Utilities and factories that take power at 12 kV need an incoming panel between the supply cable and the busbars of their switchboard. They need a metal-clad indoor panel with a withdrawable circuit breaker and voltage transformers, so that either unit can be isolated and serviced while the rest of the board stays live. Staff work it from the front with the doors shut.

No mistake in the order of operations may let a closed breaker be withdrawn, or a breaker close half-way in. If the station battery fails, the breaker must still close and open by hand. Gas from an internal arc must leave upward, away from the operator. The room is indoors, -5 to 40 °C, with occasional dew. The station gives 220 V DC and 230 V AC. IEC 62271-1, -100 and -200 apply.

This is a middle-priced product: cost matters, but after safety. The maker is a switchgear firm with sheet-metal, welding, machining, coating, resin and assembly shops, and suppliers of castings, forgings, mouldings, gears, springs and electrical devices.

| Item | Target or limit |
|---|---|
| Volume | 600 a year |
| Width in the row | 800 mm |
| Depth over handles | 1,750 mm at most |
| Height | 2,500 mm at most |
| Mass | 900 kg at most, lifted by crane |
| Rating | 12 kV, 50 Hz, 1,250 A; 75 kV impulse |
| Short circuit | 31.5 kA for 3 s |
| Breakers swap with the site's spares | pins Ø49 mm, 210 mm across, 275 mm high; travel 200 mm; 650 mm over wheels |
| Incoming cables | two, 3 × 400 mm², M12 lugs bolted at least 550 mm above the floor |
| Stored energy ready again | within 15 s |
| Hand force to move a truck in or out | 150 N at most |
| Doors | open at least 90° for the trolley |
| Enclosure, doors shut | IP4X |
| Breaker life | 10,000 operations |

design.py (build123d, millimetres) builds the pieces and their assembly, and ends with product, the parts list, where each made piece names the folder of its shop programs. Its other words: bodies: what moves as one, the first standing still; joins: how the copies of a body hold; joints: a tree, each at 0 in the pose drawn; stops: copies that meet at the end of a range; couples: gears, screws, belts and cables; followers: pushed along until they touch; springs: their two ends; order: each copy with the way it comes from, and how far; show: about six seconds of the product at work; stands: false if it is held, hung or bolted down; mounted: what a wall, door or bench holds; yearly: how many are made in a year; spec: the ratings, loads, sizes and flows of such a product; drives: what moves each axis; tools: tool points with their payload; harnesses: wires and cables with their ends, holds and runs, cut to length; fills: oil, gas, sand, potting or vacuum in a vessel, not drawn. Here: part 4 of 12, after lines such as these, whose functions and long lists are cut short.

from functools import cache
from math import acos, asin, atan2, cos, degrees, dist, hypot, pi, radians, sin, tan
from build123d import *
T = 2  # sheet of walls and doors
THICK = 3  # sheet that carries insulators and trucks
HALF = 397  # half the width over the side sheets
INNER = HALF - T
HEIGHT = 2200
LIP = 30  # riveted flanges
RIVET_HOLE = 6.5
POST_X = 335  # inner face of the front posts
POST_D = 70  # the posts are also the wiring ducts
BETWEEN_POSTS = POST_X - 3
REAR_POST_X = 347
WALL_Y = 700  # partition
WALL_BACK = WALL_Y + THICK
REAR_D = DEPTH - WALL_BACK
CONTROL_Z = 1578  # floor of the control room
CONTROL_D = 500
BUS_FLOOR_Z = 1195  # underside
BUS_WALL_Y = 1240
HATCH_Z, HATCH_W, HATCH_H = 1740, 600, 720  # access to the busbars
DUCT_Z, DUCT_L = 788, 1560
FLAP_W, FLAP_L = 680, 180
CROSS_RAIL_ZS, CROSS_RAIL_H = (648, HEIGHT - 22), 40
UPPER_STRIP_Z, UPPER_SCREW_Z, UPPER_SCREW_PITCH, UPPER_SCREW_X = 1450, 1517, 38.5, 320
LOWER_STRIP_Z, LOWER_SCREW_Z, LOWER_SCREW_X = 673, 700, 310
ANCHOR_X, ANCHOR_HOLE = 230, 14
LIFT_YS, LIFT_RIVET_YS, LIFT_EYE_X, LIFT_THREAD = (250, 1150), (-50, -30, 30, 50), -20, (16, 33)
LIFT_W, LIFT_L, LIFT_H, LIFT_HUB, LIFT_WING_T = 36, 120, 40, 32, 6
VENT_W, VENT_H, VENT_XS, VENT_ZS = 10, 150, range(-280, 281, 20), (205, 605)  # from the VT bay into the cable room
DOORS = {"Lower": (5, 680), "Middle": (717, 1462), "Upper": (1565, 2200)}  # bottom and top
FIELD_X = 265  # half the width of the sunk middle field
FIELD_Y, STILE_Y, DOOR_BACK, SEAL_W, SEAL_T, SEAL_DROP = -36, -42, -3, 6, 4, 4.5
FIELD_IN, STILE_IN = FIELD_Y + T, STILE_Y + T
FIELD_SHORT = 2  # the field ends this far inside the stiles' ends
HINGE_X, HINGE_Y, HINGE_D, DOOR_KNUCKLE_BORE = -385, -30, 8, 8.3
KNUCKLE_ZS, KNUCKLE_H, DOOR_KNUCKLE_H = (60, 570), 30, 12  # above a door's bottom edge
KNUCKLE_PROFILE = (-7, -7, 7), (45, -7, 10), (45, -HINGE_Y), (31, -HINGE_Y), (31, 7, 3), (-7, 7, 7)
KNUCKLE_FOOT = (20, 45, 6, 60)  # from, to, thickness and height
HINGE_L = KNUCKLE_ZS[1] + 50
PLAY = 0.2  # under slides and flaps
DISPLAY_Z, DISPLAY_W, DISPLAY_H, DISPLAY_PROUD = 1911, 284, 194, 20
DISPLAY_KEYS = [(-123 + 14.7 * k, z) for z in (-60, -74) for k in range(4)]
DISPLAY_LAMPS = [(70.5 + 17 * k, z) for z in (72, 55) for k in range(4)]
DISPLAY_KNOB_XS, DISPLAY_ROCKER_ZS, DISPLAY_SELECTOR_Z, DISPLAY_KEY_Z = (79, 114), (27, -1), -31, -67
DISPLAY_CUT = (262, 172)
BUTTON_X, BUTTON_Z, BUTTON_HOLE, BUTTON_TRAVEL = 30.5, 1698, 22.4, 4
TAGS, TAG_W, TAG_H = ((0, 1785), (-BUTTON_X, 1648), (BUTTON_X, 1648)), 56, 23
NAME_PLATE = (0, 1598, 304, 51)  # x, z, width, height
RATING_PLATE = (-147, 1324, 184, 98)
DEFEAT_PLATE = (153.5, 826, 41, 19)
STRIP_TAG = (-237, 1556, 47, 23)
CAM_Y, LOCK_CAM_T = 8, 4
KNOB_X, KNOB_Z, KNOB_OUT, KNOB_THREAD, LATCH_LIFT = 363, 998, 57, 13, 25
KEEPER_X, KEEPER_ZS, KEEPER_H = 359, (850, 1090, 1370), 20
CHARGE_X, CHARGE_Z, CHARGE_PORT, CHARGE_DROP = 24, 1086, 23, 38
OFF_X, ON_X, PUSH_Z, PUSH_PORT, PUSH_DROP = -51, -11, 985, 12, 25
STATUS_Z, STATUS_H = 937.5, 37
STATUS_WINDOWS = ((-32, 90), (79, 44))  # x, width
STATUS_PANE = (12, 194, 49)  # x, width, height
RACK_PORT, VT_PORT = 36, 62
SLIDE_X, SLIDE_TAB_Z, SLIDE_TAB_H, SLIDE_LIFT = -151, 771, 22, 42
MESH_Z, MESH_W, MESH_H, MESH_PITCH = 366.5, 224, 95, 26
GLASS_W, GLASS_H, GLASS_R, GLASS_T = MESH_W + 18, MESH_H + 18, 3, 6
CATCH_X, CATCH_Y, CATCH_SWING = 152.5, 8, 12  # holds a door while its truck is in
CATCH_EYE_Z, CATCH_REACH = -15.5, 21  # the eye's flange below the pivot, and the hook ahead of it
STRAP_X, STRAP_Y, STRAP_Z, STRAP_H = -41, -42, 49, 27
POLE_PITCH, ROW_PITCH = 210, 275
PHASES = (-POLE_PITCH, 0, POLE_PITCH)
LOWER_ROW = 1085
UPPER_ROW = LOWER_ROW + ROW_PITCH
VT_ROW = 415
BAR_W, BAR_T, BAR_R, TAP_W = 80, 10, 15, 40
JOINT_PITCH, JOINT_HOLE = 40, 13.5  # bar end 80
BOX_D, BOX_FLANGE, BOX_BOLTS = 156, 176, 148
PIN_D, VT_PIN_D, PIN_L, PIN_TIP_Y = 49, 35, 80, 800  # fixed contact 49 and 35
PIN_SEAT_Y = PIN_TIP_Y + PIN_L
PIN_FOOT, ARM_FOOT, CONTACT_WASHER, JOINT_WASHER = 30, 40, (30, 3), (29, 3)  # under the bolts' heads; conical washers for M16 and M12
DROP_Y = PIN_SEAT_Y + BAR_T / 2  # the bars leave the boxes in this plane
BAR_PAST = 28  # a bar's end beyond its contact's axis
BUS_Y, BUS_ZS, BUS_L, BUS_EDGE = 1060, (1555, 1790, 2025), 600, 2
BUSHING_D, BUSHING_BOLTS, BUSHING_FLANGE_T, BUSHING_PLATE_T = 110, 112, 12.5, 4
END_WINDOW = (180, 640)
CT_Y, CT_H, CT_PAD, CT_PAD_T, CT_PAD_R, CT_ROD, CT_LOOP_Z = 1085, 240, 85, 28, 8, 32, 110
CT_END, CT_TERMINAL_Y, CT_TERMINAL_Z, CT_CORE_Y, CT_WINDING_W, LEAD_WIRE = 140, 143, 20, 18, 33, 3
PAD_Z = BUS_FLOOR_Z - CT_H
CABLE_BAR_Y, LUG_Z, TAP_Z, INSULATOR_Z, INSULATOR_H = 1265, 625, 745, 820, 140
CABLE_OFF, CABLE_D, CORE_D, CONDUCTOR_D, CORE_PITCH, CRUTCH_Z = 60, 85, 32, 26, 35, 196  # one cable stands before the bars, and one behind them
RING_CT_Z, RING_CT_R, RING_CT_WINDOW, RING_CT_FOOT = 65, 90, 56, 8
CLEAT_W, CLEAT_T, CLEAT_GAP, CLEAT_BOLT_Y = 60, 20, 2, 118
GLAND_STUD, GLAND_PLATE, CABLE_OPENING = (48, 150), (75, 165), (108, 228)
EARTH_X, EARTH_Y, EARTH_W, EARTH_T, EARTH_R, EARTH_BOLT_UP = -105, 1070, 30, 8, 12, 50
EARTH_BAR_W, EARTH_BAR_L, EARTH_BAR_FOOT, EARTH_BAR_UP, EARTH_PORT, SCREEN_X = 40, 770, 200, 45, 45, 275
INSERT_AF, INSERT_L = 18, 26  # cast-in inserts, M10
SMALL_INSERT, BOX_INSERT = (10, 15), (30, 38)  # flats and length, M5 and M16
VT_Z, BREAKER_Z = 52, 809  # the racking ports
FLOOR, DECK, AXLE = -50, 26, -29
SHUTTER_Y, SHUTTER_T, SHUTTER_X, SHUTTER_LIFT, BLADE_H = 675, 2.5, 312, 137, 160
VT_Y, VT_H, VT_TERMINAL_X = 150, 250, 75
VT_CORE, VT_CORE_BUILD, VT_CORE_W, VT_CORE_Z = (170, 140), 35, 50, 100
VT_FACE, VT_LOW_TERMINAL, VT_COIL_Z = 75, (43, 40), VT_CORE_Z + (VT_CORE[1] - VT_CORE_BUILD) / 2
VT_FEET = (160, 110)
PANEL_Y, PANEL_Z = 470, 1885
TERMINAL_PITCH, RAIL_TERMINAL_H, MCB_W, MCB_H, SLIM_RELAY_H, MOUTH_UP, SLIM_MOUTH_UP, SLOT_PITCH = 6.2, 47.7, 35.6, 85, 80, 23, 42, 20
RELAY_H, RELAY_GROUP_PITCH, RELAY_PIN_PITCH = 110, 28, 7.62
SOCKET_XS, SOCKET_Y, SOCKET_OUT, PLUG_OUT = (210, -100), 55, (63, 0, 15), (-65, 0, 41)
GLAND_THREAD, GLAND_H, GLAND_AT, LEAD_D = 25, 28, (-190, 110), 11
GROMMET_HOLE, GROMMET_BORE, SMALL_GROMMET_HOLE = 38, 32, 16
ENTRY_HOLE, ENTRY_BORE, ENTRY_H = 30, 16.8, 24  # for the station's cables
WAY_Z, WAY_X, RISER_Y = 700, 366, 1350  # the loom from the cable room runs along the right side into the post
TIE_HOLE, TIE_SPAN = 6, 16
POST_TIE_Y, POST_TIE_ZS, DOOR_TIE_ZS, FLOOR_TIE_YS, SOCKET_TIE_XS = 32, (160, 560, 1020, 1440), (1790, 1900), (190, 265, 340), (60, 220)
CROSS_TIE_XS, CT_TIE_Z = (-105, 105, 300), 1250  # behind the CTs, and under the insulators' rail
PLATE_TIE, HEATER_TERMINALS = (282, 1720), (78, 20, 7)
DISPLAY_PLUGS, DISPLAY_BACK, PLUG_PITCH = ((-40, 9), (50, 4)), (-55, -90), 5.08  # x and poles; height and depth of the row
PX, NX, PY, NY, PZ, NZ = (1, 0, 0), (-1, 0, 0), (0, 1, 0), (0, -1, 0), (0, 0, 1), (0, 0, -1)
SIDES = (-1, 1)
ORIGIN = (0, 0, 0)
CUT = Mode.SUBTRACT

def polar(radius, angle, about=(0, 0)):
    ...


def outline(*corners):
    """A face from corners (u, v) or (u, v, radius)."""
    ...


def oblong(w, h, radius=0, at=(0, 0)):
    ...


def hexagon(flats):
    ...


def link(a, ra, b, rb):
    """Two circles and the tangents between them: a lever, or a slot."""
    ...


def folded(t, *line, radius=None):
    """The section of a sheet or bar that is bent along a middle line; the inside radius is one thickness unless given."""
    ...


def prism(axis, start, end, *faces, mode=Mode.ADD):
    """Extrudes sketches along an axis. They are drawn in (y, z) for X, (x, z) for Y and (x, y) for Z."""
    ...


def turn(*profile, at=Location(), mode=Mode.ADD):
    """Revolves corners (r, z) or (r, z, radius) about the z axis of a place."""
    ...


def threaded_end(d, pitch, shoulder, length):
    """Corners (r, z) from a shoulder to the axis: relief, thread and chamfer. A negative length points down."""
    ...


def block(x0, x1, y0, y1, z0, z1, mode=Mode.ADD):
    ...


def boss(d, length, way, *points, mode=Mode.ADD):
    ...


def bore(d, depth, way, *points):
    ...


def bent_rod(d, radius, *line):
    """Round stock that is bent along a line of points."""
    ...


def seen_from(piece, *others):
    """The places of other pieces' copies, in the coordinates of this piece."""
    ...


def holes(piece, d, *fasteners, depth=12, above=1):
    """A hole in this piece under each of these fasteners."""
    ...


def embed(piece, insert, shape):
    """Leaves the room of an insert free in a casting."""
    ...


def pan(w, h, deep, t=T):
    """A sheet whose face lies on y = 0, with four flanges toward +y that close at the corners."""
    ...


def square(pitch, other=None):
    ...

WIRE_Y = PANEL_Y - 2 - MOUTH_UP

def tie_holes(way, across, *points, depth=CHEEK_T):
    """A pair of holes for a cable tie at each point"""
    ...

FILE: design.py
def make_partition():
    with BuildPart() as wall:
        block(-HALF, HALF, 0, THICK, 0, HEIGHT)
        holes("Partition", BOX_D + 1, "Contact box")
        prism("Y", 0, THICK, *[oblong(2 * POLE_PITCH, THICK, at=(0, z)) for z in (LOWER_ROW, UPPER_ROW)], mode=CUT)  # slits against eddy currents
        # An arc in the VT bay vents through these slots, and by the cable room's flap; a finger doesn't pass them.
        prism("Y", 0, THICK, *[oblong(VENT_W, VENT_H, 3, (x, z)) for x in VENT_XS if abs(x - EARTH_X) > EARTH_W for z in VENT_ZS], mode=CUT)
        holes("Partition", 6, "Box bolt", "Bracket bolt", depth=20)
        holes("Partition", RIVET_HOLE, "Seam rivet", "Partition rivet", "Floor rivet", "Busbar floor rivet")
        holes("Partition", 9, "Riser bolt")
        holes("Partition", GROMMET_HOLE, "Partition grommet")
    return wall.part


def side_lips(y0, y1, t=T):
    """A floor between the side sheets, with a flange turned up at each."""
    x = INNER - t / 2
    prism("Y", y0, y1, folded(t, (-x, LIP), (-x, t / 2), (x, t / 2), (x, LIP)))


def front_deck(length, under_posts=False):
    """A floor that runs forward between the posts."""
    side_lips(POST_D + THICK, length - 3 * T)
    prism("X", -BETWEEN_POSTS, BETWEEN_POSTS, folded(T, (0, T / 2), (length - T / 2, T / 2), (length - T / 2, LIP)))
    block(0.5 - POST_X, POST_X - 0.5, 0, POST_D + THICK, 0, T)
    if under_posts:
        inner, outer = POST_X + T + 0.5, INNER - 0.5
        prism("Z", 0, T, *[outline((s * inner, T + 0.5, T), (s * outer, T + 0.5, T), (s * outer, POST_D), (s * (outer - 5), POST_D),
                                   (s * (outer - 5), POST_D + THICK), (s * inner, POST_D + THICK)) for s in SIDES])


def rear_deck(length, t=T):
    side_lips(3 * t, length - 3 * t, t)
    prism("X", -BETWEEN_POSTS, BETWEEN_POSTS, folded(t, (t / 2, LIP), (t / 2, t / 2), (length - t / 2, t / 2), (length - t / 2, LIP)))


def earth_notch(y):
    block(EARTH_X - EARTH_W / 2 - 2, EARTH_X + EARTH_W / 2 + 2, y - 3 * T, y + 3 * T, 0, LIP, CUT)


def make_front_floor():
    with BuildPart() as floor:
        front_deck(WALL_Y, under_posts=True)
        earth_notch(WALL_Y)
        holes("Front floor", RIVET_HOLE, "Side rivet", "Partition rivet")
        holes("Front floor", 6, "Rail stud", "Earth strip stud", above=T)
        holes("Front floor", ENTRY_HOLE, "Floor bush")
        bore(ANCHOR_HOLE, T, PZ, *[(s * ANCHOR_X, 150, 0) for s in SIDES])
    return floor.part


def make_breaker_floor():
    with BuildPart() as floor:
        front_deck(WALL_Y)
        earth_notch(WALL_Y)
        holes("Breaker floor", RIVET_HOLE, "Side rivet", "Floor rivet")
        holes("Breaker floor", 6, "Rail stud", "Earth strip stud", above=T)
        holes("Breaker floor", 3.3, "Socket screw")
        tie_holes(PZ, PY, *[(x, SOCKET_Y, 0) for x in SOCKET_TIE_XS])
    return floor.part


def make_control_floor():
    with BuildPart() as floor:
        front_deck(CONTROL_D)
        holes("Control floor", RIVET_HOLE, "Side rivet", "Control wall rivet")
        holes("Control floor", 3.3, "Socket screw", "Panel screw")
        prism("Z", 0, T, oblong(90, 32, 4, (SOCKET_XS[0], SOCKET_Y)), mode=CUT)
        tie_holes(PZ, PX, *[(x, y, 0) for x in (-WAY_X, SOCKET_XS[0], WAY_X) for y in FLOOR_TIE_YS])
    return floor.part


def make_rear_floor():
    with BuildPart() as floor:
        rear_deck(REAR_D)
        earth_notch(0)
        prism("Z", 0, T, oblong(*CABLE_OPENING, 10, (0, CABLE_BAR_Y - WALL_BACK)), mode=CUT)
        holes("Rear floor", RIVET_HOLE, "Side rivet", "Partition rivet")
        holes("Rear floor", 6, "Gland stud", above=T)
        holes("Rear floor", 8, "Earth stud", above=T)
        bore(ANCHOR_HOLE, T, PZ, *[(s * ANCHOR_X, REAR_D - 100, 0) for s in SIDES])
    return floor.part


def make_busbar_floor():
    with BuildPart() as floor:
        rear_deck(BUS_WALL_Y - WALL_BACK, THICK)
        holes("Busbar floor", RIVET_HOLE, "Bearer rivet", "Floor rivet", "Busbar floor rivet")
        holes("Busbar floor", 11, "CT bolt")
    return floor.part


def roof_openings(name):
    with Locations(*seen_from(name, "Relief flap")):
        Box(FLAP_W - 40, FLAP_L - 60, 4 * T, mode=CUT)
    holes(name, RIVET_HOLE, "Side rivet", "Partition rivet", "Lifting rivet")
    holes(name, 5, "Flap screw")
    holes(name, 8.7, "Shear screw")
    bore(LIFT_THREAD[0] + 1, T, PZ, *[(place * Pos(LIFT_EYE_X, 0, T)).position for place in seen_from(name, "Lifting block")])


def make_front_roof():
    with BuildPart() as roof:
        front_deck(WALL_Y, under_posts=True)
        roof_openings("Front roof")
    return roof.part


def make_rear_roof():
    with BuildPart() as roof:
        rear_deck(REAR_D)
        roof_openings("Rear roof")
    return roof.part


def inner_wall(height):
    """An upright wall with its side flanges turned back and its top flange forward, under the roof."""
    x = INNER - T / 2
    prism("Z", 0, height - LIP, folded(T, (-x, LIP), (-x, T / 2), (x, T / 2), (x, LIP)))
    prism("X", 3 * T - INNER, INNER - 3 * T, folded(T, (T / 2, 0), (T / 2, height - T / 2), (T - LIP, height - T / 2)))


def make_control_wall():
    with BuildPart() as wall:
        inner_wall(HEIGHT - CONTROL_Z)
        holes("Control wall", RIVET_HOLE, "Side rivet", "Control wall rivet")
    return wall.part


def make_busbar_wall():
    with BuildPart() as wall:
        inner_wall(HEIGHT - T - BUS_FLOOR_Z)
        prism("Y", 0, T, oblong(HATCH_W, HATCH_H, 10, (0, HATCH_Z - BUS_FLOOR_Z)), mode=CUT)
        holes("Busbar wall", RIVET_HOLE, "Side rivet", "Floor rivet")
        holes("Busbar wall", 5, "Cover screw")
        tie_holes(PY, PZ, *[(x, 0, CT_TIE_Z - BUS_FLOOR_Z) for x in CROSS_TIE_XS])
    return wall.part


def make_busbar_hatch():
    z = HATCH_H / 2 + 25
    with BuildPart() as hatch:
        prism("X", -HATCH_W / 2 - 28, HATCH_W / 2 + 28, folded(T, (16, -z), (T / 2, -z), (T / 2, z), (16, z)))
        holes("Busbar hatch", 7, "Cover screw")
    return hatch.part


def make_rear_cover():
    with BuildPart() as cover:
        block(-HALF, HALF, 0, T, 3 * T, HEIGHT / 2)
        prism("X", -BETWEEN_POSTS - 12, BETWEEN_POSTS + 12, folded(T, (T / 2, LIP), (T / 2, T / 2 + 0.25), (-20, T / 2 + 0.25)))
        for s in SIDES:
            block(s * REAR_POST_X, s * HALF, 0, T, 0.25, 3 * T)
        holes("Rear cover", 7, "Cover screw")
    return cover.part


def make_relief_flap():  # bends open along its row of slots
    with BuildPart() as flap:
        prism("Z", 0, 1, oblong(FLAP_W, FLAP_L, 4))
        prism("Z", 0, 1, *[oblong(80, 2, at=(x, 26 - FLAP_L / 2)) for x in range(-275, 276, 110)], mode=CUT)
        holes("Relief flap", 7, "Flap screw", "Shear screw")
    return flap.part


def make_duct_cover():
    with BuildPart() as cover:
        prism("Z", -DUCT_L / 2, DUCT_L / 2, folded(T, (T / 2, -24), (T / 2, T / 2), (INNER - POST_X - T - 0.5, T / 2)))
        holes("Duct cover", RIVET_HOLE, "Duct rivet")
        holes("Duct cover", GROMMET_HOLE, "Grommet", depth=T, above=0)
    return cover.part


def make_cross_rail():
    with BuildPart() as rail:
        prism("Z", 2 * T - CROSS_RAIL_H / 2, CROSS_RAIL_H / 2 - 2 * T, folded(T, *[(s * (POST_X - T / 2), y) for s, y in ((-1, 50), (-1, T / 2), (1, T / 2), (1, 50))]))
        prism("X", 2 * T - POST_X, POST_X - 2 * T, folded(T, *[(y, s * (CROSS_RAIL_H - T) / 2) for s, y in ((-1, LIP), (-1, T / 2), (1, T / 2), (1, LIP))]))
        holes("Cross rail", RIVET_HOLE, "Cross rail rivet")
    return rail.part


def make_upper_strip():
    top = CONTROL_Z - T - UPPER_STRIP_Z - T / 2
    with BuildPart() as strip:
        prism("X", 0.3 - POST_X, POST_X - 0.3, folded(T, (20, T / 2), (T / 2, T / 2), (T / 2, top), (20, top)))
        holes("Upper strip", 6.6, "Strip screw", "Lead clip screw")
    return strip.part


def make_lower_strip():
    top = BREAKER_Z + FLOOR - T - LOWER_STRIP_Z - T / 2
    with BuildPart() as strip:
        prism("X", 0.3 - POST_X, POST_X - 0.3, folded(T, (T / 2, 0), (T / 2, top), (LIP, top)))
        holes("Lower strip", 6.6, "Strip screw")
    return strip.part


def strip_angle(name, length):
    with BuildPart() as angle:
        prism("Z", -length / 2, length / 2, folded(THICK, (-36, THICK / 2), (-THICK / 2, THICK / 2), (-THICK / 2, 38)))
        holes(name, RIVET_HOLE, "Angle rivet")
        holes(name, 6, "Strip screw")
        mirror(about=Plane.XY, mode=Mode.INTERSECT)  # it fits either way up
    return angle.part


def make_upper_strip_angle():
    return strip_angle("Upper strip angle", 100)


def make_lower_strip_angle():
    return strip_angle("Lower strip angle", 72)


def make_lifting_block(bevelled=True):  # takes an M16 eye bolt, DIN 580: 500 kg at 45 degrees
    half = ((0, LIFT_L / 2), (-LIFT_WING_T, LIFT_L / 2), (-LIFT_WING_T, LIFT_HUB / 2, 8.5), (-LIFT_W, LIFT_HUB / 2, 8))
    with BuildPart() as lug:
        prism("Z", 0, -LIFT_H, outline(*half, *[(x, -y, *radius) for x, y, *radius in half[::-1]]))
        if bevelled:
            chamfer(lug.edges().group_by(Axis.Z)[-1].sort_by(Axis.X)[-1], T)  # clears the roof's bend
        holes("Lifting block", RIVET_HOLE, "Lifting rivet")
        bore(*LIFT_THREAD, NZ, (LIFT_EYE_X, 0, 0))
    return lug.part


def make_bushing_plate():  # not magnetic
    with BuildPart() as plate:
        prism("Z", 0, BUSHING_PLATE_T, oblong(END_WINDOW[0] + 54, END_WINDOW[1] + 40, 4))
        holes("Bushing plate", BUSHING_D + 1, "Wall bushing")
        holes("Bushing plate", 6, "Bushing bolt", depth=20)
        holes("Bushing plate", 5, "End cover screw")
        holes("Bushing plate", RIVET_HOLE, "Bushing plate rivet")
    return plate.part


def make_end_cover():  # comes off where another panel joins
    with BuildPart() as cover:
        prism("Z", 0, T, oblong(END_WINDOW[0] - 1, END_WINDOW[1] - 1, 6))
        holes("End cover", 5.5, "End cover screw")
    return cover.part


def make_gland_plate():
    w, half = GLAND_PLATE
    with BuildPart() as plate:
        prism("Z", 0, THICK, outline((0.25, -half), (w, -half, 4), (w, half, 4), (0.25, half)))
        bore(CABLE_D + 10, THICK, PZ, *[(0, s * CABLE_OFF, 0) for s in SIDES])
        holes("Gland plate", 7, "Gland stud", above=10)
    return plate.part


def make_cable_cleat():  # two of them clamp both cables, and take their weight off the lugs
    near, half = CLEAT_GAP / 2, GLAND_PLATE[1]
    with BuildPart() as cleat:
        block(near, near + CLEAT_W, -half, half, 0, CLEAT_T)
        bore(CABLE_D, CLEAT_T, PZ, *[(0, s * CABLE_OFF, 0) for s in SIDES])
        holes("Cable cleat", 7, "Ring CT screw", depth=RING_CT_FOOT + CLEAT_T)
        bore(9, CLEAT_W, PX, (near, CLEAT_BOLT_Y, CLEAT_T / 2))
        bore(8, 24, PX, (near, -CLEAT_BOLT_Y, CLEAT_T / 2))
    return cleat.part


def make_insulator_rail():
    x, z = INNER - THICK / 2, 38.5
    with BuildPart() as rail:
        prism("Z", -31, 31, folded(THICK, (-x, LIP), (-x, THICK / 2), (x, THICK / 2), (x, LIP)))
        prism("X", 3 * THICK - INNER, INNER - 3 * THICK, folded(THICK, (LIP, -z), (THICK / 2, -z), (THICK / 2, z), (LIP, z)))
        holes("Insulator rail", RIVET_HOLE, "Bearer rivet")
        holes("Insulator rail", 11, "Insulator foot bolt")
        bore(TIE_HOLE, THICK, PZ, *[(at, LIP - 10, -z - THICK / 2) for at in CROSS_TIE_XS])  # the ties go round the flange's edge
    return rail.part


def make_heater():
    with BuildPart() as heater:
        prism("Z", 0, T, oblong(184, 60, 4))
        block(-65, 65, -30, 30, 0, 10)
        block(65, HEATER_TERMINALS[0], 10, 30, 0, 14)  # terminal block
        prism("Z", 10, 26, *[oblong(2, 60, at=(x, 0)) for x in range(-64, 65, 16)])
        holes("Heater", RIVET_HOLE, "Heater rivet")
    return heater.part


# ================================================================ doors
def door_height(door):
    return DOORS[door][1] - DOORS[door][0]


def door_openings(door, *faces, x=0):
    """Cuts faces that are drawn at their heights above the floor."""
    prism("Y", 0, T, *[face.moved(Pos(-x, -sum(DOORS[door]) / 2)) for face in faces], mode=CUT)


def disc(d, at):
    return Face(Wire.make_circle(d / 2)).moved(Pos(*at))


def field_pan(door):
    pan(2 * FIELD_X, door_height(door) - 2 * FIELD_SHORT, DOOR_BACK - FIELD_Y)


def stile_pan(door):
    pan(HALF - FIELD_X, door_height(door), DOOR_BACK - STILE_Y)


def make_upper_door_field():
    with BuildPart() as field:
        field_pan("Upper")
        door_openings("Upper", oblong(*DISPLAY_CUT, 1, (0, DISPLAY_Z)))
        holes("Upper door field", BUTTON_HOLE, "Push button")  # 22 mm hole, IEC 60947-5-1
        holes("Upper door field", 3.3, "Plate rivet")
    return field.part


def make_middle_door_field():
    with BuildPart() as field:
        field_pan("Middle")
        door_openings("Middle", *[oblong(w, STATUS_H, 1, (x, STATUS_Z)) for x, w in STATUS_WINDOWS],
                      disc(CHARGE_PORT, (CHARGE_X, CHARGE_Z)), disc(PUSH_PORT, (OFF_X, PUSH_Z)), disc(PUSH_PORT, (ON_X, PUSH_Z)), disc(RACK_PORT, (0, BREAKER_Z)),
                      oblong(5.5, SLIDE_TAB_H + SLIDE_LIFT + 2, 1, (SLIDE_X + 1, SLIDE_TAB_Z + SLIDE_LIFT / 2)))
        for d, fastener in ((8.3, "Port knob"), (3.3, "Plate rivet"), (4.5, "Padlock bracket screw"), (6.6, "Catch eye screw"), (6.4, "Defeat screw")):
            holes("Middle door field", d, fastener)
    return field.part


def make_lower_door_field():
    with BuildPart() as field:
        field_pan("Lower")
        door_openings("Lower", oblong(MESH_W, MESH_H, 10, (0, MESH_Z)), disc(VT_PORT, (0, VT_Z)))
    return field.part


def hinge_stile(door):
    with BuildPart() as stile:
        stile_pan(door)
        bore(HINGE_D + 0.5, T, NZ, (HINGE_X + (HALF + FIELD_X) / 2, HINGE_Y - STILE_Y, door_height(door) / 2))  # the rod drops in here
    return stile.part


def make_upper_hinge_stile():
    return hinge_stile("Upper")


def make_middle_hinge_stile():
    return hinge_stile("Middle")


def make_lower_hinge_stile():
    return hinge_stile("Lower")


def make_upper_lock_stile():
    with BuildPart() as stile:
        stile_pan("Upper")
        holes("Upper lock stile", 22.4, "Key lock")
    return stile.part


def make_middle_lock_stile():
    with BuildPart() as stile:
        stile_pan("Middle")
        holes("Middle lock stile", 22.4, "Key lock")
        door_openings("Middle", link((KNOB_X, KNOB_Z), 6.5, (KNOB_X, KNOB_Z + LATCH_LIFT), 6.5), x=(HALF + FIELD_X) / 2)
    return stile.part


def make_lower_lock_stile():
    with BuildPart() as stile:
        stile_pan("Lower")
        holes("Lower lock stile", 22.4, "Round lock")
    return stile.part


def door_seal(door):
    """Foam on three back edges of a door, squeezed from 4 to 3; the fourth swings past the post"""
    h = door_height(door)
    with BuildPart() as seal:
        block(HINGE_X, HALF, 0, SEAL_T, -h / 2, h / 2)
        block(HINGE_X, HALF - SEAL_W, 0, SEAL_T, SEAL_W - h / 2, h / 2 - SEAL_W, CUT)
        if door == "Lower":  # its bottom strip is wider, and lands on the floor's edge
            block(HINGE_X, HALF, 0, SEAL_T, -h / 2 - SEAL_DROP, -h / 2)
        if door == "Upper":
            prism("Y", 0, SEAL_T, oblong(*STRIP_TAG[2:], at=(STRIP_TAG[0], STRIP_TAG[1] - sum(DOORS[door]) / 2)), mode=CUT)
    return seal.part


def make_upper_door_seal():
    return door_seal("Upper")


def make_middle_door_seal():
    return door_seal("Middle")


def make_lower_door_seal():
    return door_seal("Lower")

def make_frame_knuckle():  # the open door's flange stops on its arm
    toe, heel, foot_t, foot_h = KNUCKLE_FOOT
    with BuildPart() as knuckle:
        prism("Z", -KNUCKLE_H / 2, KNUCKLE_H / 2, outline(*KNUCKLE_PROFILE))
        prism("Y", -HINGE_Y - foot_t, -HINGE_Y, oblong(heel - toe, foot_h, 3, ((toe + heel) / 2, 0)))  # spreads the stop's load over the post
        fillet([edge for edge in edges().filter_by_position(Axis.Y, -HINGE_Y - foot_t - 0.1, -HINGE_Y - foot_t + 0.1) if edge.is_interior], 2)
        Hole(HINGE_D / 2 + 0.05)
        holes("Frame knuckle", 6, "Knuckle screw", depth=18)
    return knuckle.part


def make_door_knuckle():
    """A rib across the hinge stile: it takes the door's weight and swing from the field's flange to the rod, and its horn backs the stop"""
    edge, seam, face, back = -INNER - HINGE_X, -FIELD_X - T - HINGE_X, STILE_IN - HINGE_Y, DOOR_BACK - T - HINGE_Y
    with BuildPart() as knuckle:
        prism("Z", 0, DOOR_KNUCKLE_H, outline((edge, face, 3), (seam, face, 3), (seam, back, 3), (0.7 * seam, back, 20), (8, 14, 8), (edge + 6, back + T, 3), (edge, back + T)))
        Hole(DOOR_KNUCKLE_BORE / 2)
    return knuckle.part


def make_hinge_rod():  # a loose pin that stands on the stile's bottom flange
    with BuildPart() as rod:
        boss(HINGE_D, HINGE_L, PZ, ORIGIN)
        chamfer(rod.edges().filter_by(GeomType.CIRCLE), 1)
    return rod.part


def make_key_lock():
    with BuildPart() as lock:
        prism("X", -15.5, 15.5, outline((-28.5, 0), (28.5, 0), (28.5, 4), (23, 9), (-23, 9), (-28.5, 4)))
        boss(22, CAM_Y - STILE_Y, NZ, ORIGIN)
        bore(19.2, 6, NZ, (0, 0, 9))
        Hole(6.1)
    return lock.part


def make_key_lock_plug():
    back = STILE_Y - CAM_Y - PLAY
    with BuildPart() as plug:
        turn((0, back), (6, back), (6, 3.1), (9.5, 3.1), (9.5, 10), (0, 10))
        prism("Z", back, back - LOCK_CAM_T + PLAY, oblong(8, 8))
        bore(5, 12, PZ, (0, 0, back - LOCK_CAM_T))
        block(-5, 5, -1, 1, 4, 10, CUT)
    return plug.part


def make_lock_cam():
    with BuildPart() as cam:
        prism("Z", 0, LOCK_CAM_T, outline((-11, -11, 11), (48, -11, 4), (48, 11, 4), (-11, 11, 11)))
        prism("Z", 0, LOCK_CAM_T, oblong(8.1, 8.1), mode=CUT)
    return cam.part


def make_round_lock():
    with BuildPart() as cup:
        turn((4.1, -14), (10, -14), (11, -13), (11, 0), (15.5, 0), (15.5, 4), (13, 8), (8.1, 8), (8.1, -4), (4.1, -4))
    return cup.part


def make_round_lock_bolt():
    back = STILE_Y - T - 0.1
    with BuildPart() as bolt:
        turn((0, back), (4, back), (4, -16), (6, -16), (6, -14.1), (4, -14.1), (4, -3.9), (8, -3.9), (8, 5), (0, 5))
        ramped = outline((-1.5, back), (-4, back - 1.5), (-4, back - 5), (4, back - 5), (4, back - 1.5), (1.5, back))
        prism("X", -10, 10, ramped)  # the bar turns behind the post's slot, and draws the door onto its seal
        prism("Z", 0, 5, hexagon(8), mode=CUT)
    return bolt.part


def make_display():
    with BuildPart() as case:
        prism("Z", 0, DISPLAY_PROUD, oblong(DISPLAY_W, DISPLAY_H, 12))
        fillet(case.edges().group_by(Axis.Z)[-1], 3)
        prism("Z", 0, -75, oblong(DISPLAY_CUT[0] - 2, DISPLAY_CUT[1] - 2, 2))
        for x, poles in DISPLAY_PLUGS:  # sockets for pluggable terminals
            prism("Z", -75, DISPLAY_BACK[1], oblong(poles * PLUG_PITCH + 3, 18, at=(x, DISPLAY_BACK[0])))
            prism("Z", DISPLAY_BACK[1] + 8, DISPLAY_BACK[1], oblong(poles * PLUG_PITCH + 0.4, 15.4, at=(x, DISPLAY_BACK[0])), mode=CUT)
        prism("Z", -31, -36.05, *[oblong(2, 32, at=(s * (DISPLAY_CUT[0] / 2 - 1), 0)) for s in SIDES], mode=CUT)  # for the collar's pawls
        embed("Display", "Small screen", make_screen(69, 121))
        embed("Display", "Large screen", make_screen(97, 162))
        embed("Display", "Display keypad", make_display_keypad())
        embed("Display", "Display light guide", make_display_light_guide())
        embed("Display", "Display rocker", make_display_rocker())
        embed("Display", "Display selector", make_display_selector())
        boss(10, 2, PZ, (-63.5, -74, DISPLAY_PROUD))  # presence sensor
        bore(5, 1, NZ, (-63.5, -60, DISPLAY_PROUD))
    return case.part


@cache
def make_screen(w, h):
    with BuildPart() as screen:
        prism("Z", 0, 1, oblong(w, h))
    return screen.part


def studs_on_a_mat(d, points):
    """Keys or lenses that stand through the display's face."""
    (x0, z0), (x1, z1) = points[0], points[-1]
    with BuildPart() as mat:
        block(x0 - 6, x1 + 6, z0 + 6, z1 - 6, -3, -2)
        boss(d, 4, PZ, *[(*at, -2) for at in points])
        chamfer(mat.edges().group_by(Axis.Z)[-1], 1)
    return mat.part


def make_display_keypad():
    return studs_on_a_mat(8, DISPLAY_KEYS)


def make_display_light_guide():
    return studs_on_a_mat(9, DISPLAY_LAMPS[:5] + DISPLAY_LAMPS[7:])


def make_display_lamp():
    with BuildPart() as lamp:
        turn((0, 0), (4.5, 0), (4.5, 1), (3.5, 2), (0, 2))
    return lamp.part


def make_display_rocker():
    """The four rockers, on their carrier behind the face."""
    points = [(x, z) for z in DISPLAY_ROCKER_ZS for x in DISPLAY_KNOB_XS]
    with BuildPart() as rockers:
        add(studs_on_a_mat(8, points))
        for x, z in points:
            prism("Z", 0, 2, oblong(14, 24, 1, (x, z)))
            prism("X", x - 4.5, x + 4.5, outline((z - 9, 2), (z + 9, 2), (z + 9, 3), (z, 4), (z - 9, 7)))
    return rockers.part


def make_display_selector():
    """The two selectors and the two key switches, on their carrier behind the face."""
    with BuildPart() as knobs:
        add(studs_on_a_mat(8, [(x, z) for z in (DISPLAY_SELECTOR_Z, DISPLAY_KEY_Z) for x in DISPLAY_KNOB_XS]))
        for x in DISPLAY_KNOB_XS:
            selector, key = (x, DISPLAY_SELECTOR_Z), (x, DISPLAY_KEY_Z)
            turn((0, 0), (11, 0), (11, 4), (9.5, 6), (0, 6), at=Pos(*selector))
            prism("Z", 6, 16, link(polar(7, 45, selector), 3, polar(-7, 45, selector), 3))
            turn((0, 0), (11.5, 0), (11.5, 4), (9, 7), (7, 7), (7, 6), (0, 6), at=Pos(*key))
            prism("Z", 2, 6, link(polar(4, 135, key), 1, polar(-4, 135, key), 1), mode=CUT)
    return knobs.part


def make_display_clamp():  # its two pawls catch in the case
    w, h = DISPLAY_CUT
    with BuildPart() as collar:
        prism("Z", 0, -8, oblong(w + 12, h + 12, 4) - oblong(w - 1.6, h - 1.6, 2))
        for s in SIDES:
            prism("Y", -15, 15, outline(*[(s * (w / 2 + x), z) for x, z in ((-0.8, -8), (0.7, -8), (0.7, -34), (-1.6, -34), (-1.6, -33), (-0.8, -30))]))
    return collar.part


def make_push_button():  # 22 mm device
    with BuildPart() as barrel:
        turn((0, -18), (10.2, -18), (11, -17), (11, -16), (10.2, -16), (10.2, -13), (11, -13), (11, 0), (14.75, 0), (14.75, 8.8), (12.55, 11), (11.4, 11), (11.4, 1), (0, 1))
    return barrel.part


def make_push_button_cap():
    with BuildPart() as cap:
        turn((0, 1 + BUTTON_TRAVEL), (11.25, 1 + BUTTON_TRAVEL), (11.25, 12, 0.8), (0, 12))
    return cap.part


def make_push_button_block():
    with BuildPart() as contacts:
        turn((11.1, -18), (12.3, -18), (12.3, -13.2), (11.1, -13.2), (10.25, -15), (10.25, -15.95), (11.1, -15.95))
        prism("Z", -18, -13, oblong(30, 10), mode=CUT)  # two claws remain
        prism("Z", -18, -24, oblong(30, 40, 2))
        prism("Z", -24, -52, *[oblong(9.6, 38, at=(x, 0)) for x in (-10, 0)])
    return contacts.part


def make_tag_holder():
    with BuildPart() as holder:
        prism("Z", 0, 4, oblong(TAG_W, TAG_H, 4))
        prism("Z", 3, 4, oblong(TAG_W - 10, TAG_H - 11, 2), mode=CUT)
    return holder.part


def make_tag_card():
    with BuildPart() as card:
        prism("Z", 0, 1, oblong(TAG_W - 10.4, TAG_H - 11.4, 2))
    return card.part


def label(name, size, hole=0, fastener=None):
    with BuildPart() as plate:
        prism("Z", 0, 1, oblong(*size[2:], 2))
        if fastener:
            holes(name, hole, fastener)
    return plate.part


def make_name_plate():
    return label("Name plate", NAME_PLATE, 3.3, "Plate rivet")


def make_rating_plate():
    return label("Rating plate", RATING_PLATE, 3.3, "Plate rivet")


def make_defeat_plate():
    return label("Defeat plate", DEFEAT_PLATE, 5.5, "Defeat screw")


def make_strip_tag():
    return label("Strip tag", STRIP_TAG)


def make_port_knob():
    with BuildPart() as knob:
        turn((0, -T - PLAY), (4, -T - PLAY), (4, PLAY), (7, PLAY), (7, 13), (6, 14), (0, 14))
        bore(4, 11, PZ, (0, 0, -T - PLAY))
    return knob.part


def port_flap(port, drop):
    with BuildPart() as flap:
        prism("Z", 0, T, link((0, 0), 5.5, (0, drop), port / 2 + 2.5))
        Hole(2.25)
    return flap.part


def make_button_port_flap():
    return port_flap(PUSH_PORT, PUSH_DROP)


def make_charging_port_flap():
    return port_flap(CHARGE_PORT, CHARGE_DROP)


def make_status_pane():
    with BuildPart() as pane:
        prism("Z", 0, 4, oblong(*STATUS_PANE[1:], 2))
    return pane.part


def make_status_frame():
    x, w, h = STATUS_PANE
    with BuildPart() as frame:
        prism("Z", 0, T, oblong(w + 28, h + 10, 3))
        prism("Z", 0, T, *[oblong(wide, STATUS_H, 1, (at - x, 0)) for at, wide in STATUS_WINDOWS], mode=CUT)
        holes("Status frame", 6.6, "Status nut")
    return frame.part


def make_window_mesh():
    """Diamonds between 2 mm strands, in a plain rim."""
    half, field = MESH_PITCH / 2 - 1.4, oblong(MESH_W + 2, MESH_H + 2)
    middles = [(i * MESH_PITCH / 2, j * MESH_PITCH / 2) for i in range(-9, 10) for j in range(-4, 5) if (i + j) % 2]
    with BuildPart() as mesh:
        prism("Z", 0, 1, oblong(GLASS_W, GLASS_H, GLASS_R))
        prism("Z", 0, 1, *[face for at in middles for face in (outline(*[polar(half, 90 * k, at) for k in range(4)]) & field).faces()], mode=CUT)
    return mesh.part


def make_window_glass():
    with BuildPart() as glass:
        prism("Z", 0, GLASS_T, oblong(GLASS_W, GLASS_H, GLASS_R))
    return glass.part


def make_window_frame():
    with BuildPart() as frame:
        prism("Z", 0, T, oblong(MESH_W + 30, MESH_H + 48, 4))
        prism("Z", 0, T, oblong(MESH_W, MESH_H, 10), mode=CUT)
        holes("Window frame", 6.6, "Window nut")
    return frame.part


def slide_slots(name, lift):
    """Slots that let a slide rise on its sleeves, and stop it at both ends."""
    studs = [place.position for place in seen_from(name, "Slide stud")]
    prism("Y", 0, THICK, *[link((p.X, p.Z - 0.15), 5.15, (p.X, p.Z - lift + 0.15), 5.15) for p in studs], mode=CUT)


def make_port_slide():
    port, tab = BREAKER_Z - SLIDE_TAB_Z, SLIDE_TAB_H / 2
    foot = -tab - 0.5  # leaves only 0.5 of the door's slot open under the tab
    with BuildPart() as slide:
        prism("Z", foot, tab, folded(THICK, (0, -32), (0, THICK / 2), (20, THICK / 2)))
        prism("Y", 0, THICK, outline((18, foot), (120, foot, 4), (120, port - 23, 4), (24 - SLIDE_X, port - 23, 4), (24 - SLIDE_X, port + 23, 4),
                                     (-8, port + 23, 4), (-8, tab + 0.5), (18, tab + 0.5)))  # also covers the tab's slot in the door
        slide_slots("Port slide", SLIDE_LIFT)
        bore(8, THICK, PX, (-THICK / 2, -22, 0))  # for a padlock
    return slide.part


def make_padlock_bracket():
    with BuildPart() as bracket:
        prism("Z", -18, 15, folded(THICK, (-66, -THICK / 2), (-THICK / 2, -THICK / 2), (-THICK / 2, -30)))
        fillet(bracket.edges().filter_by(Axis.Y).group_by(Axis.X)[0], 7)
        holes("Padlock bracket", 4.5, "Padlock bracket screw")
        bore(8, THICK, NX, (0, T + PLAY - 22, 0))
    return bracket.part


def make_latch_bar():
    web, nose = -16.5, -14 - STILE_IN - PLAY
    with BuildPart() as bar:
        prism("Z", KEEPER_ZS[0] - 55 - KNOB_Z, KEEPER_ZS[-1] + 30 - KNOB_Z, folded(THICK, (15, THICK / 2), (web, THICK / 2), (web, 34)))
        for z in (keeper - KNOB_Z for keeper in KEEPER_ZS):  # hooks with a lead-in
            prism("X", web - T, web + T, outline((nose - 10, z + 12), (nose + PLAY, z + 12), (nose + PLAY, z - 4), (nose + 3, z - 12), (35, z - 12),
                                                 (35, z - 12 - LATCH_LIFT), (nose - 10, z - 12 - LATCH_LIFT)), mode=CUT)
        slide_slots("Latch bar", LATCH_LIFT)
        holes("Latch bar", 8.2, "Knob stem")
    return bar.part


def make_knob_stem():
    length = KNOB_OUT + T + PLAY
    with BuildPart() as stem:
        turn((0, -THICK), (4, -THICK), (4, 0), (6, 0), (6, length), *threaded_end(8, 1.25, length, KNOB_THREAD))
    return stem.part


def make_ball_knob():
    with BuildPart() as ball:
        with Locations((0, 0, 13)):
            Sphere(16)
        bore(32, 4, NZ, ORIGIN)
        bore(8, 15.5, PZ, ORIGIN)
    return ball.part


def make_keeper():
    with BuildPart() as keeper:
        prism("Z", -KEEPER_H / 2, KEEPER_H / 2, outline((7, 0), (-7, 0), (-7, -14, 3.2), (-18, -14), (-18, -22), (7, -22, 6)))
        holes("Keeper", 5, "Keeper screw", depth=16)
    return keeper.part


def make_catch_eye():
    with BuildPart() as eye:
        prism("X", -17, 17, folded(THICK, (THICK / 2, 6), (THICK / 2, CATCH_EYE_Z), (27, CATCH_EYE_Z)))
        block(-4.5, 4.5, 0, CATCH_Y - CATCH_REACH - FIELD_IN, CATCH_EYE_Z - THICK / 2, CATCH_EYE_Z + 6.5, CUT)
        holes("Catch eye", 6, "Catch eye screw")
    return eye.part


def make_port_strap():
    with BuildPart() as strap:
        prism("Z", -STRAP_H / 2, STRAP_H / 2, outline((-3, -3, 3), (90, -3), (90, 3), (-3, 3, 3)))
        Hole(1.55)
        prism("Y", -3, 3, oblong(8, 18, 2.2, (-2 * STRAP_X - 1, 0)), mode=CUT)
    return strap.part


def make_strap_fork():
    with BuildPart() as fork:
        block(-6, 4, -6, FIELD_Y - STRAP_Y, -18, 18)
        block(-3.1, 4, -6, FIELD_Y - STRAP_Y, -STRAP_H / 2 - 0.1, STRAP_H / 2 + 0.1, CUT)
        Hole(1.5)
    return fork.part


def make_strap_staple():
    with BuildPart() as staple:
        prism("X", -THICK / 2, THICK / 2, outline((0, -7.5), (0, 7.5), (-24, 7.5, 5), (-24, -7.5, 5)))
        bore(8, THICK, PX, (-THICK / 2, -16, 0))  # for a padlock
    return staple.part


# ================================================================ control room
def make_mounting_plate():
    deep = CONTROL_D - PANEL_Y - T / 2
    with BuildPart() as plate:
        prism("Z", -245, 245, folded(T, (-332, deep), (-300, deep), (-300, T / 2), (300, T / 2), (300, deep), (332, deep)))
        holes("Mounting plate", RIVET_HOLE, "Control wall rivet")
        holes("Mounting plate", 3.3, "Panel screw")
        tie_holes(PY, PX, (PLATE_TIE[0] - 4, 0, PLATE_TIE[1] - PANEL_Z))
    return plate.part


def make_device_rail():  # DIN rail, IEC 60715, 35 x 7.5
    with BuildPart() as rail:
        prism("X", -250, 250, folded(1, (-17.5, 7), (-13, 7), (-13, 0.5), (13, 0.5), (13, 7), (17.5, 7), radius=0.5))
        prism("Z", 0, 1, *[link((x - 4.85, 0), 2.65, (x + 4.85, 0), 2.65) for x in range(-225, 226, 25)], mode=CUT)
    return rail.part


def make_rail_device(w, h, deep, nose, shoulder, *mouths, toggle=False):  # DIN foot
    """Wires enter above and below, at the mouths (x, z)."""
    with BuildPart() as case:
        prism("Z", 0, shoulder + 5.5, oblong(w, h))
        prism("Z", 0, deep + 5.5, oblong(w, nose))
        prism("Z", 0, 5.5, oblong(w, 32), mode=CUT)
        prism("Z", 4.3, 5.5, oblong(w, 35.2), mode=CUT)
        for mouth in mouths:
            for s in SIDES:
                prism("Y", s * h / 2, s * (h / 2 - 8), oblong(4.6, 8, at=mouth), mode=CUT)
                bore(4, 2, NZ, (mouth[0], s * (h + nose) / 4, shoulder + 5.5))  # clamping screw
        if toggle:
            block(3 - w / 2, w / 2 - 3, 2, 8, deep + 5.5, deep + 13)
    return case.part


def make_slim_relay():
    return make_rail_device(TERMINAL_PITCH, SLIM_RELAY_H, 86, 34, 56, *[(0, SLIM_MOUTH_UP + s * 6) for s in SIDES])


def make_trunking():
    with BuildPart() as duct:
        prism("X", -270, 270, oblong(40, 60, at=(0, 30)))
        prism("X", -270, 270, oblong(36, 60, at=(0, 32)), mode=CUT)
        prism("Y", -20, 20, *[oblong(8, 50, at=(x, 37)) for x in range(-250, 251, SLOT_PITCH)], mode=CUT)
        holes("Trunking", 4.5, "Panel screw")
    return duct.part


def make_protection_relay():
    with BuildPart() as relay:
        prism("Z", 0, 2, oblong(220, 60, 4))
        prism("Z", 0, 130, oblong(180, RELAY_H, 4))
        bore(5, 8, PY, *[((k - 2.5) * RELAY_GROUP_PITCH + pin * RELAY_PIN_PITCH, -RELAY_H / 2, PANEL_Y - WIRE_Y) for k in range(6) for pin in (-1, 0, 1)])  # screw terminals
        prism("Z", 129, 130, oblong(90, 40, at=(-25, 15)), mode=CUT)
        holes("Protection relay", 4.5, "Panel screw")
    return relay.part


def make_control_socket():
    with BuildPart() as socket:
        prism("Z", 0, 3, oblong(130, 44, 4))
        prism("Z", 0, 28, oblong(102, 40, 4))
        boss(20, 14, NX, SOCKET_OUT)
        prism("Z", 14, 28, oblong(90, 30, 2), mode=CUT)
        holes("Control socket", 4.5, "Socket screw")
    return socket.part


def make_control_plug():
    with BuildPart() as plug:
        prism("Z", -14, 0, oblong(90, 30, 2))
        prism("Y", -20, 20, outline((-51, 0), (51, 0), (51, 30, 6), (10, 54, 6), (-51, 54, 6)))
        boss(22, 20, PX, PLUG_OUT)
    return plug.part


def make_lead_clip():
    eye = (-8, 0, SOCKET_Y - T)
    with BuildPart() as clip:
        prism("X", -8, 8, folded(2, (-9, 1), (12, 1), (12, 30), (0, eye[2])))
        boss(LEAD_D + 5, 16, PX, eye)
        bore(LEAD_D, 16, PX, eye)
        bore(6.6, 2, PZ, ORIGIN)
    return clip.part


# ================================================================ fixed primary parts
def insert_blank(flats, length):
    """Hexagon bar with a waist, which keys it in the resin."""
    with BuildPart() as blank:
        prism("Z", 0, length, hexagon(flats))
        turn((0.42 * flats, 0.4 * length), (flats, 0.4 * length), (flats, 0.6 * length), (0.42 * flats, 0.6 * length), mode=CUT)
    return blank.part


def tapped_insert(flats, length, thread, depth):
    with BuildPart() as insert:
        add(insert_blank(flats, length))
        bore(thread, depth, PZ, ORIGIN)
    return insert.part


@cache
def make_insert():
    return tapped_insert(INSERT_AF, INSERT_L, 10, 22)


@cache
def make_small_insert():
    return tapped_insert(*SMALL_INSERT, 5, 12)


def make_box_insert():
    return tapped_insert(*BOX_INSERT, 16, 30)


def sheds(core, tip, *heights):
    """Corners (r, z) of rounded ribs on a column, from the bottom up."""
    return [corner for z in heights for corner in ((core, z - 5), (tip, z - 3, 2), (tip, z + 3, 2), (core, z + 5))]


def make_contact_box():
    """The bar comes in through the chimney and is clamped between the fixed contact and the insert."""
    seat, mouth = PIN_SEAT_Y + BAR_T - WALL_BACK, SHUTTER_Y + 5 - WALL_BACK
    with BuildPart() as box:
        turn((0, mouth), (BOX_D / 2, mouth, 3), (BOX_D / 2, 20), (61, 130), (61, seat + 12, 10), (28, seat + 12, 4), (28, seat + 46, 8), (0, seat + 46))
        prism("Z", 0, 14, oblong(BOX_FLANGE, BOX_FLANGE, 14))
        prism("Y", 0, 95, oblong(BAR_W + 24, BAR_T + 24, 10, (0, seat - 7)))
        turn((0, mouth), (BOX_D / 2 - 9, mouth), (BOX_D / 2 - 10, 18), (52, 128), (51, seat), (0, seat), mode=CUT)
        prism("Y", 0, 95, oblong(BAR_W + 4, BAR_T + 4, 1, (0, seat - 7)), mode=CUT)
        holes("Contact box", 7, "Box bolt", depth=14)
        embed("Contact box", "Box insert", insert_blank(*BOX_INSERT))
    return box.part


def fixed_contact(d, nose, counterbore):
    with BuildPart() as pin:
        turn((8.5, 0), (d / 2, 0), (d / 2, PIN_L, nose), (counterbore / 2, PIN_L), (counterbore / 2, PIN_FOOT), (8.5, PIN_FOOT))
    return pin.part


def make_fixed_contact():  # fixed contact 49
    return fixed_contact(PIN_D, 8, CONTACT_WASHER[0] + 1)


def make_vt_fixed_contact():  # fixed contact 35
    return fixed_contact(VT_PIN_D, 4, 25.5)


def make_wall_bushing():
    r, length = BUSHING_D / 2, 132
    with BuildPart() as bushing:
        turn((0, length - 12), (r - 11, length - 12, 4), (r - 10, -BUSHING_PLATE_T), (r, -BUSHING_PLATE_T), *sheds(r, r + 11, 44, 72, 100), (r, length, 6), (0, length))
        prism("Z", 0, BUSHING_FLANGE_T, oblong(BUSHING_BOLTS + 24, BUSHING_BOLTS + 24, 12) - disc(BUSHING_D - 2, (0, 0)))
        prism("Z", length - 20, length, oblong(2 * BAR_T + 1, BAR_W + 1, at=(BAR_T / 2, 0)), mode=CUT)  # for the bar, and behind it the link to the next panel
        holes("Wall bushing", 7, "Bushing bolt", depth=BUSHING_FLANGE_T)
    return bushing.part


def make_bushing_cap():  # insulates the bar's end until another panel joins
    r = BUSHING_D / 2 - 10
    with BuildPart() as cap:
        turn((0, 0), (r, 0), (r - 0.2, 25), (r - 5, 25), (r - 6, 6, 2), (0, 6))
    return cap.part


def make_main_busbar():
    """A link 80 x 10 x 460 joins it to the next panel's: it passes both bushings, lies on the bar's back, and is bolted at the outer four holes."""
    with BuildPart() as bar:
        prism("X", -BUS_L / 2, BUS_L / 2, oblong(BAR_T, BAR_W, BUS_EDGE))
        bore(JOINT_HOLE, BAR_T, PY, *[(x + dx, -BAR_T / 2, dz) for x in PHASES for dx, dz in square(JOINT_PITCH)])
    return bar.part


def joggle(up, back, step, past):
    """A bar that rises from its contact, steps back under its joint, and ends past it."""
    return (0, -BAR_PAST), (0, up - step), (back, up - step), (back, up + past)


UNDER_PADS = PAD_Z - BAR_T / 2 - LOWER_ROW
BAR_LINES = {  # middle lines, as (y, z)
    **{f"{name} branch": joggle(z - UPPER_ROW, BUS_Y - BAR_T - DROP_Y, 72, BAR_W / 2) for name, z in zip(("Short", "Middle", "Long"), BUS_ZS)},
    "VT tap": joggle(TAP_Z - VT_ROW, CABLE_BAR_Y - BAR_T - DROP_Y, 55, 25),
    "CT link": ((0, BAR_PAST), (0, UNDER_PADS), (CT_Y - CT_PAD + BAR_W / 2 - DROP_Y, UNDER_PADS)),
    "Through bar": ((0, BAR_PAST), (0, UNDER_PADS), (CABLE_BAR_Y - DROP_Y, UNDER_PADS), (CABLE_BAR_Y - DROP_Y, LUG_Z - 25 - LOWER_ROW)),
    "Cable bar": ((CT_Y + CT_PAD - BAR_W / 2 - CABLE_BAR_Y, 0), (0, 0), (0, LUG_Z - 25 - PAD_Z + BAR_T / 2)),
    "Earth riser": ((EARTH_T / 2, BREAKER_Z + FLOOR + EARTH_BOLT_UP + 20 - T - BAR_T), (EARTH_T / 2, EARTH_T / 2), (EARTH_Y + 20 - WALL_BACK, EARTH_T / 2)),
    "Earth bar": [(s * y, BAR_T / 2 + z) for s in SIDES for y, z in ((EARTH_BAR_FOOT, 0), (EARTH_BAR_FOOT + EARTH_BAR_UP, EARTH_BAR_UP), (EARTH_BAR_L / 2, EARTH_BAR_UP))[::s]],
    "Earth strip": ((-400, EARTH_T / 2), (-EARTH_T / 2, EARTH_T / 2), (-EARTH_T / 2, EARTH_BOLT_UP + 20)),
}


def bent_bar(name, width=BAR_W):
    """Flat bar that is bent along its line, and drilled for the bolts that pass it."""
    with BuildPart() as bar:
        prism("X", -width / 2, width / 2, folded(BAR_T, *BAR_LINES[name], radius=BAR_R))
        fillet([edge for edge in bar.faces().filter_by(Axis.X).edges() if edge.length > BAR_T + 1], BUS_EDGE)
        holes(name, 17, "Contact bolt", "VT contact bolt", depth=PIN_FOOT + BAR_T)
        holes(name, JOINT_HOLE, "Busbar bolt", "Pad bolt", "Tap bolt", "Lug bolt", depth=2 * BAR_T)
        holes(name, 11, "Insulator head bolt")
    return bar.part


def make_short_branch():
    return bent_bar("Short branch")


def make_middle_branch():
    return bent_bar("Middle branch")


def make_long_branch():
    return bent_bar("Long branch")


def make_ct_link():
    return bent_bar("CT link")


def make_through_bar():
    return bent_bar("Through bar")


def make_cable_bar():
    return bent_bar("Cable bar")


def make_vt_tap():
    return bent_bar("VT tap", TAP_W)


def ct_lead(side, rise):
    face = side * (CT_CORE_Y + CT_WINDING_W / 2)
    return LEAD_WIRE, 4, (0, CT_TERMINAL_Y - SMALL_INSERT[1], 0), (0, face + 10 * side, 0), (0, face + 10 * side, rise), (0, face, rise)


CT_LEG = CT_H - CT_PAD_T - CT_LOOP_Z
VT_COIL_FACE, VT_LEAD_RISE = -VT_CORE_W / 2 - 7, VT_COIL_Z - VT_LOW_TERMINAL[1]
RODS = {  # diameter, bend radius, corners
    "CT primary": (CT_ROD, 50, (0, -CT_PAD, CT_LEG), (0, -CT_PAD, 0), (0, CT_PAD, 0), (0, CT_PAD, CT_LEG)),
    "CT long lead": ct_lead(-1, 60),
    "CT short lead": ct_lead(1, 46),
    "Tongue handle": (8, 12, (-35, 0, 0), (-35, -32, 0), (35, -32, 0), (35, 0, 0)),
    "VT secondary lead": (LEAD_WIRE, 4, (0, SMALL_INSERT[1] - VT_FACE, 0), (0, VT_COIL_FACE - 8, 0), (0, VT_COIL_FACE - 8, VT_LEAD_RISE), (0, VT_COIL_FACE, VT_LEAD_RISE)),
    "VT primary lead": (LEAD_WIRE, 10, (VT_TERMINAL_X, 0, 0), (VT_TERMINAL_X, 0, -17), (30, 0, -17)),
    "VT earth lead": (LEAD_WIRE, 10, ORIGIN, (0, 0, 54), (0, (VT_CORE_W - VT_FEET[1]) / 2, 54)),
}


def make_ct_primary():
    return bent_rod(*RODS["CT primary"])


def make_ct_pad(tapped=True):
    with BuildPart() as pad:
        prism("Z", 0, CT_PAD_T, oblong(BAR_W, BAR_W, CT_PAD_R))
        if tapped:
            bore(12, 23, NZ, *[(x, y, CT_PAD_T) for x, y in square(JOINT_PITCH)])
    return pad.part


def make_ct_core():
    with BuildPart() as core:
        turn((35, -12.5), (55, -12.5), (55, 12.5), (35, 12.5))
    return core.part


def make_ct_winding():  # 250 turns: 1250 to 5 A
    half = CT_WINDING_W / 2
    with BuildPart() as winding:
        turn((31, -half, 4), (59, -half, 4), (59, half, 4), (31, half, 4))
        block(-4, 4, 40, 50, -half, half, CUT)  # the core shows between its start and its finish
        add(make_ct_core(), mode=CUT)
    return winding.part


def make_ct_long_lead():
    return bent_rod(*RODS["CT long lead"])


def make_ct_short_lead():
    return bent_rod(*RODS["CT short lead"])


def make_ct_body():
    top = CT_H - 2
    with BuildPart() as body:
        prism("Y", -CT_END, CT_END, outline((-72, 0), (72, 0), (72, 165, 30), (52, top, 8), (-52, top, 8), (-72, 165, 30)))
        prism("Y", -110, 110, *[oblong(156, 8, 3, (0, z)) for z in (70, 100, 130)])  # creepage ribs
        prism("Y", CT_END, CT_TERMINAL_Y, oblong(90, 20, 4, (0, CT_TERMINAL_Z)))  # keeps the ring terminals and their wires off the body
        for name, shape in (("CT primary", make_ct_primary()), ("CT pad", make_ct_pad(False)), ("CT insert", insert_blank(INSERT_AF, INSERT_L)),
                            ("CT terminal", insert_blank(*SMALL_INSERT)), ("CT long lead", make_ct_long_lead()), ("CT short lead", make_ct_short_lead()),
                            ("CT winding", make_ct_winding()), ("CT core", make_ct_core())):
            embed("CT body", name, shape)
    return body.part


def make_sensing_capacitor():
    tail = INSULATOR_H - INSERT_L - 14
    with BuildPart() as rod:
        boss(16, 70, PZ, ORIGIN)
        add(bent_rod(1.5, 2, (0, 0, 69), (0, 0, 77), (0, 16, 77), (0, 16, tail), (0, 36 - SMALL_INSERT[1], tail)))  # its lead to the terminal
    return rod.part
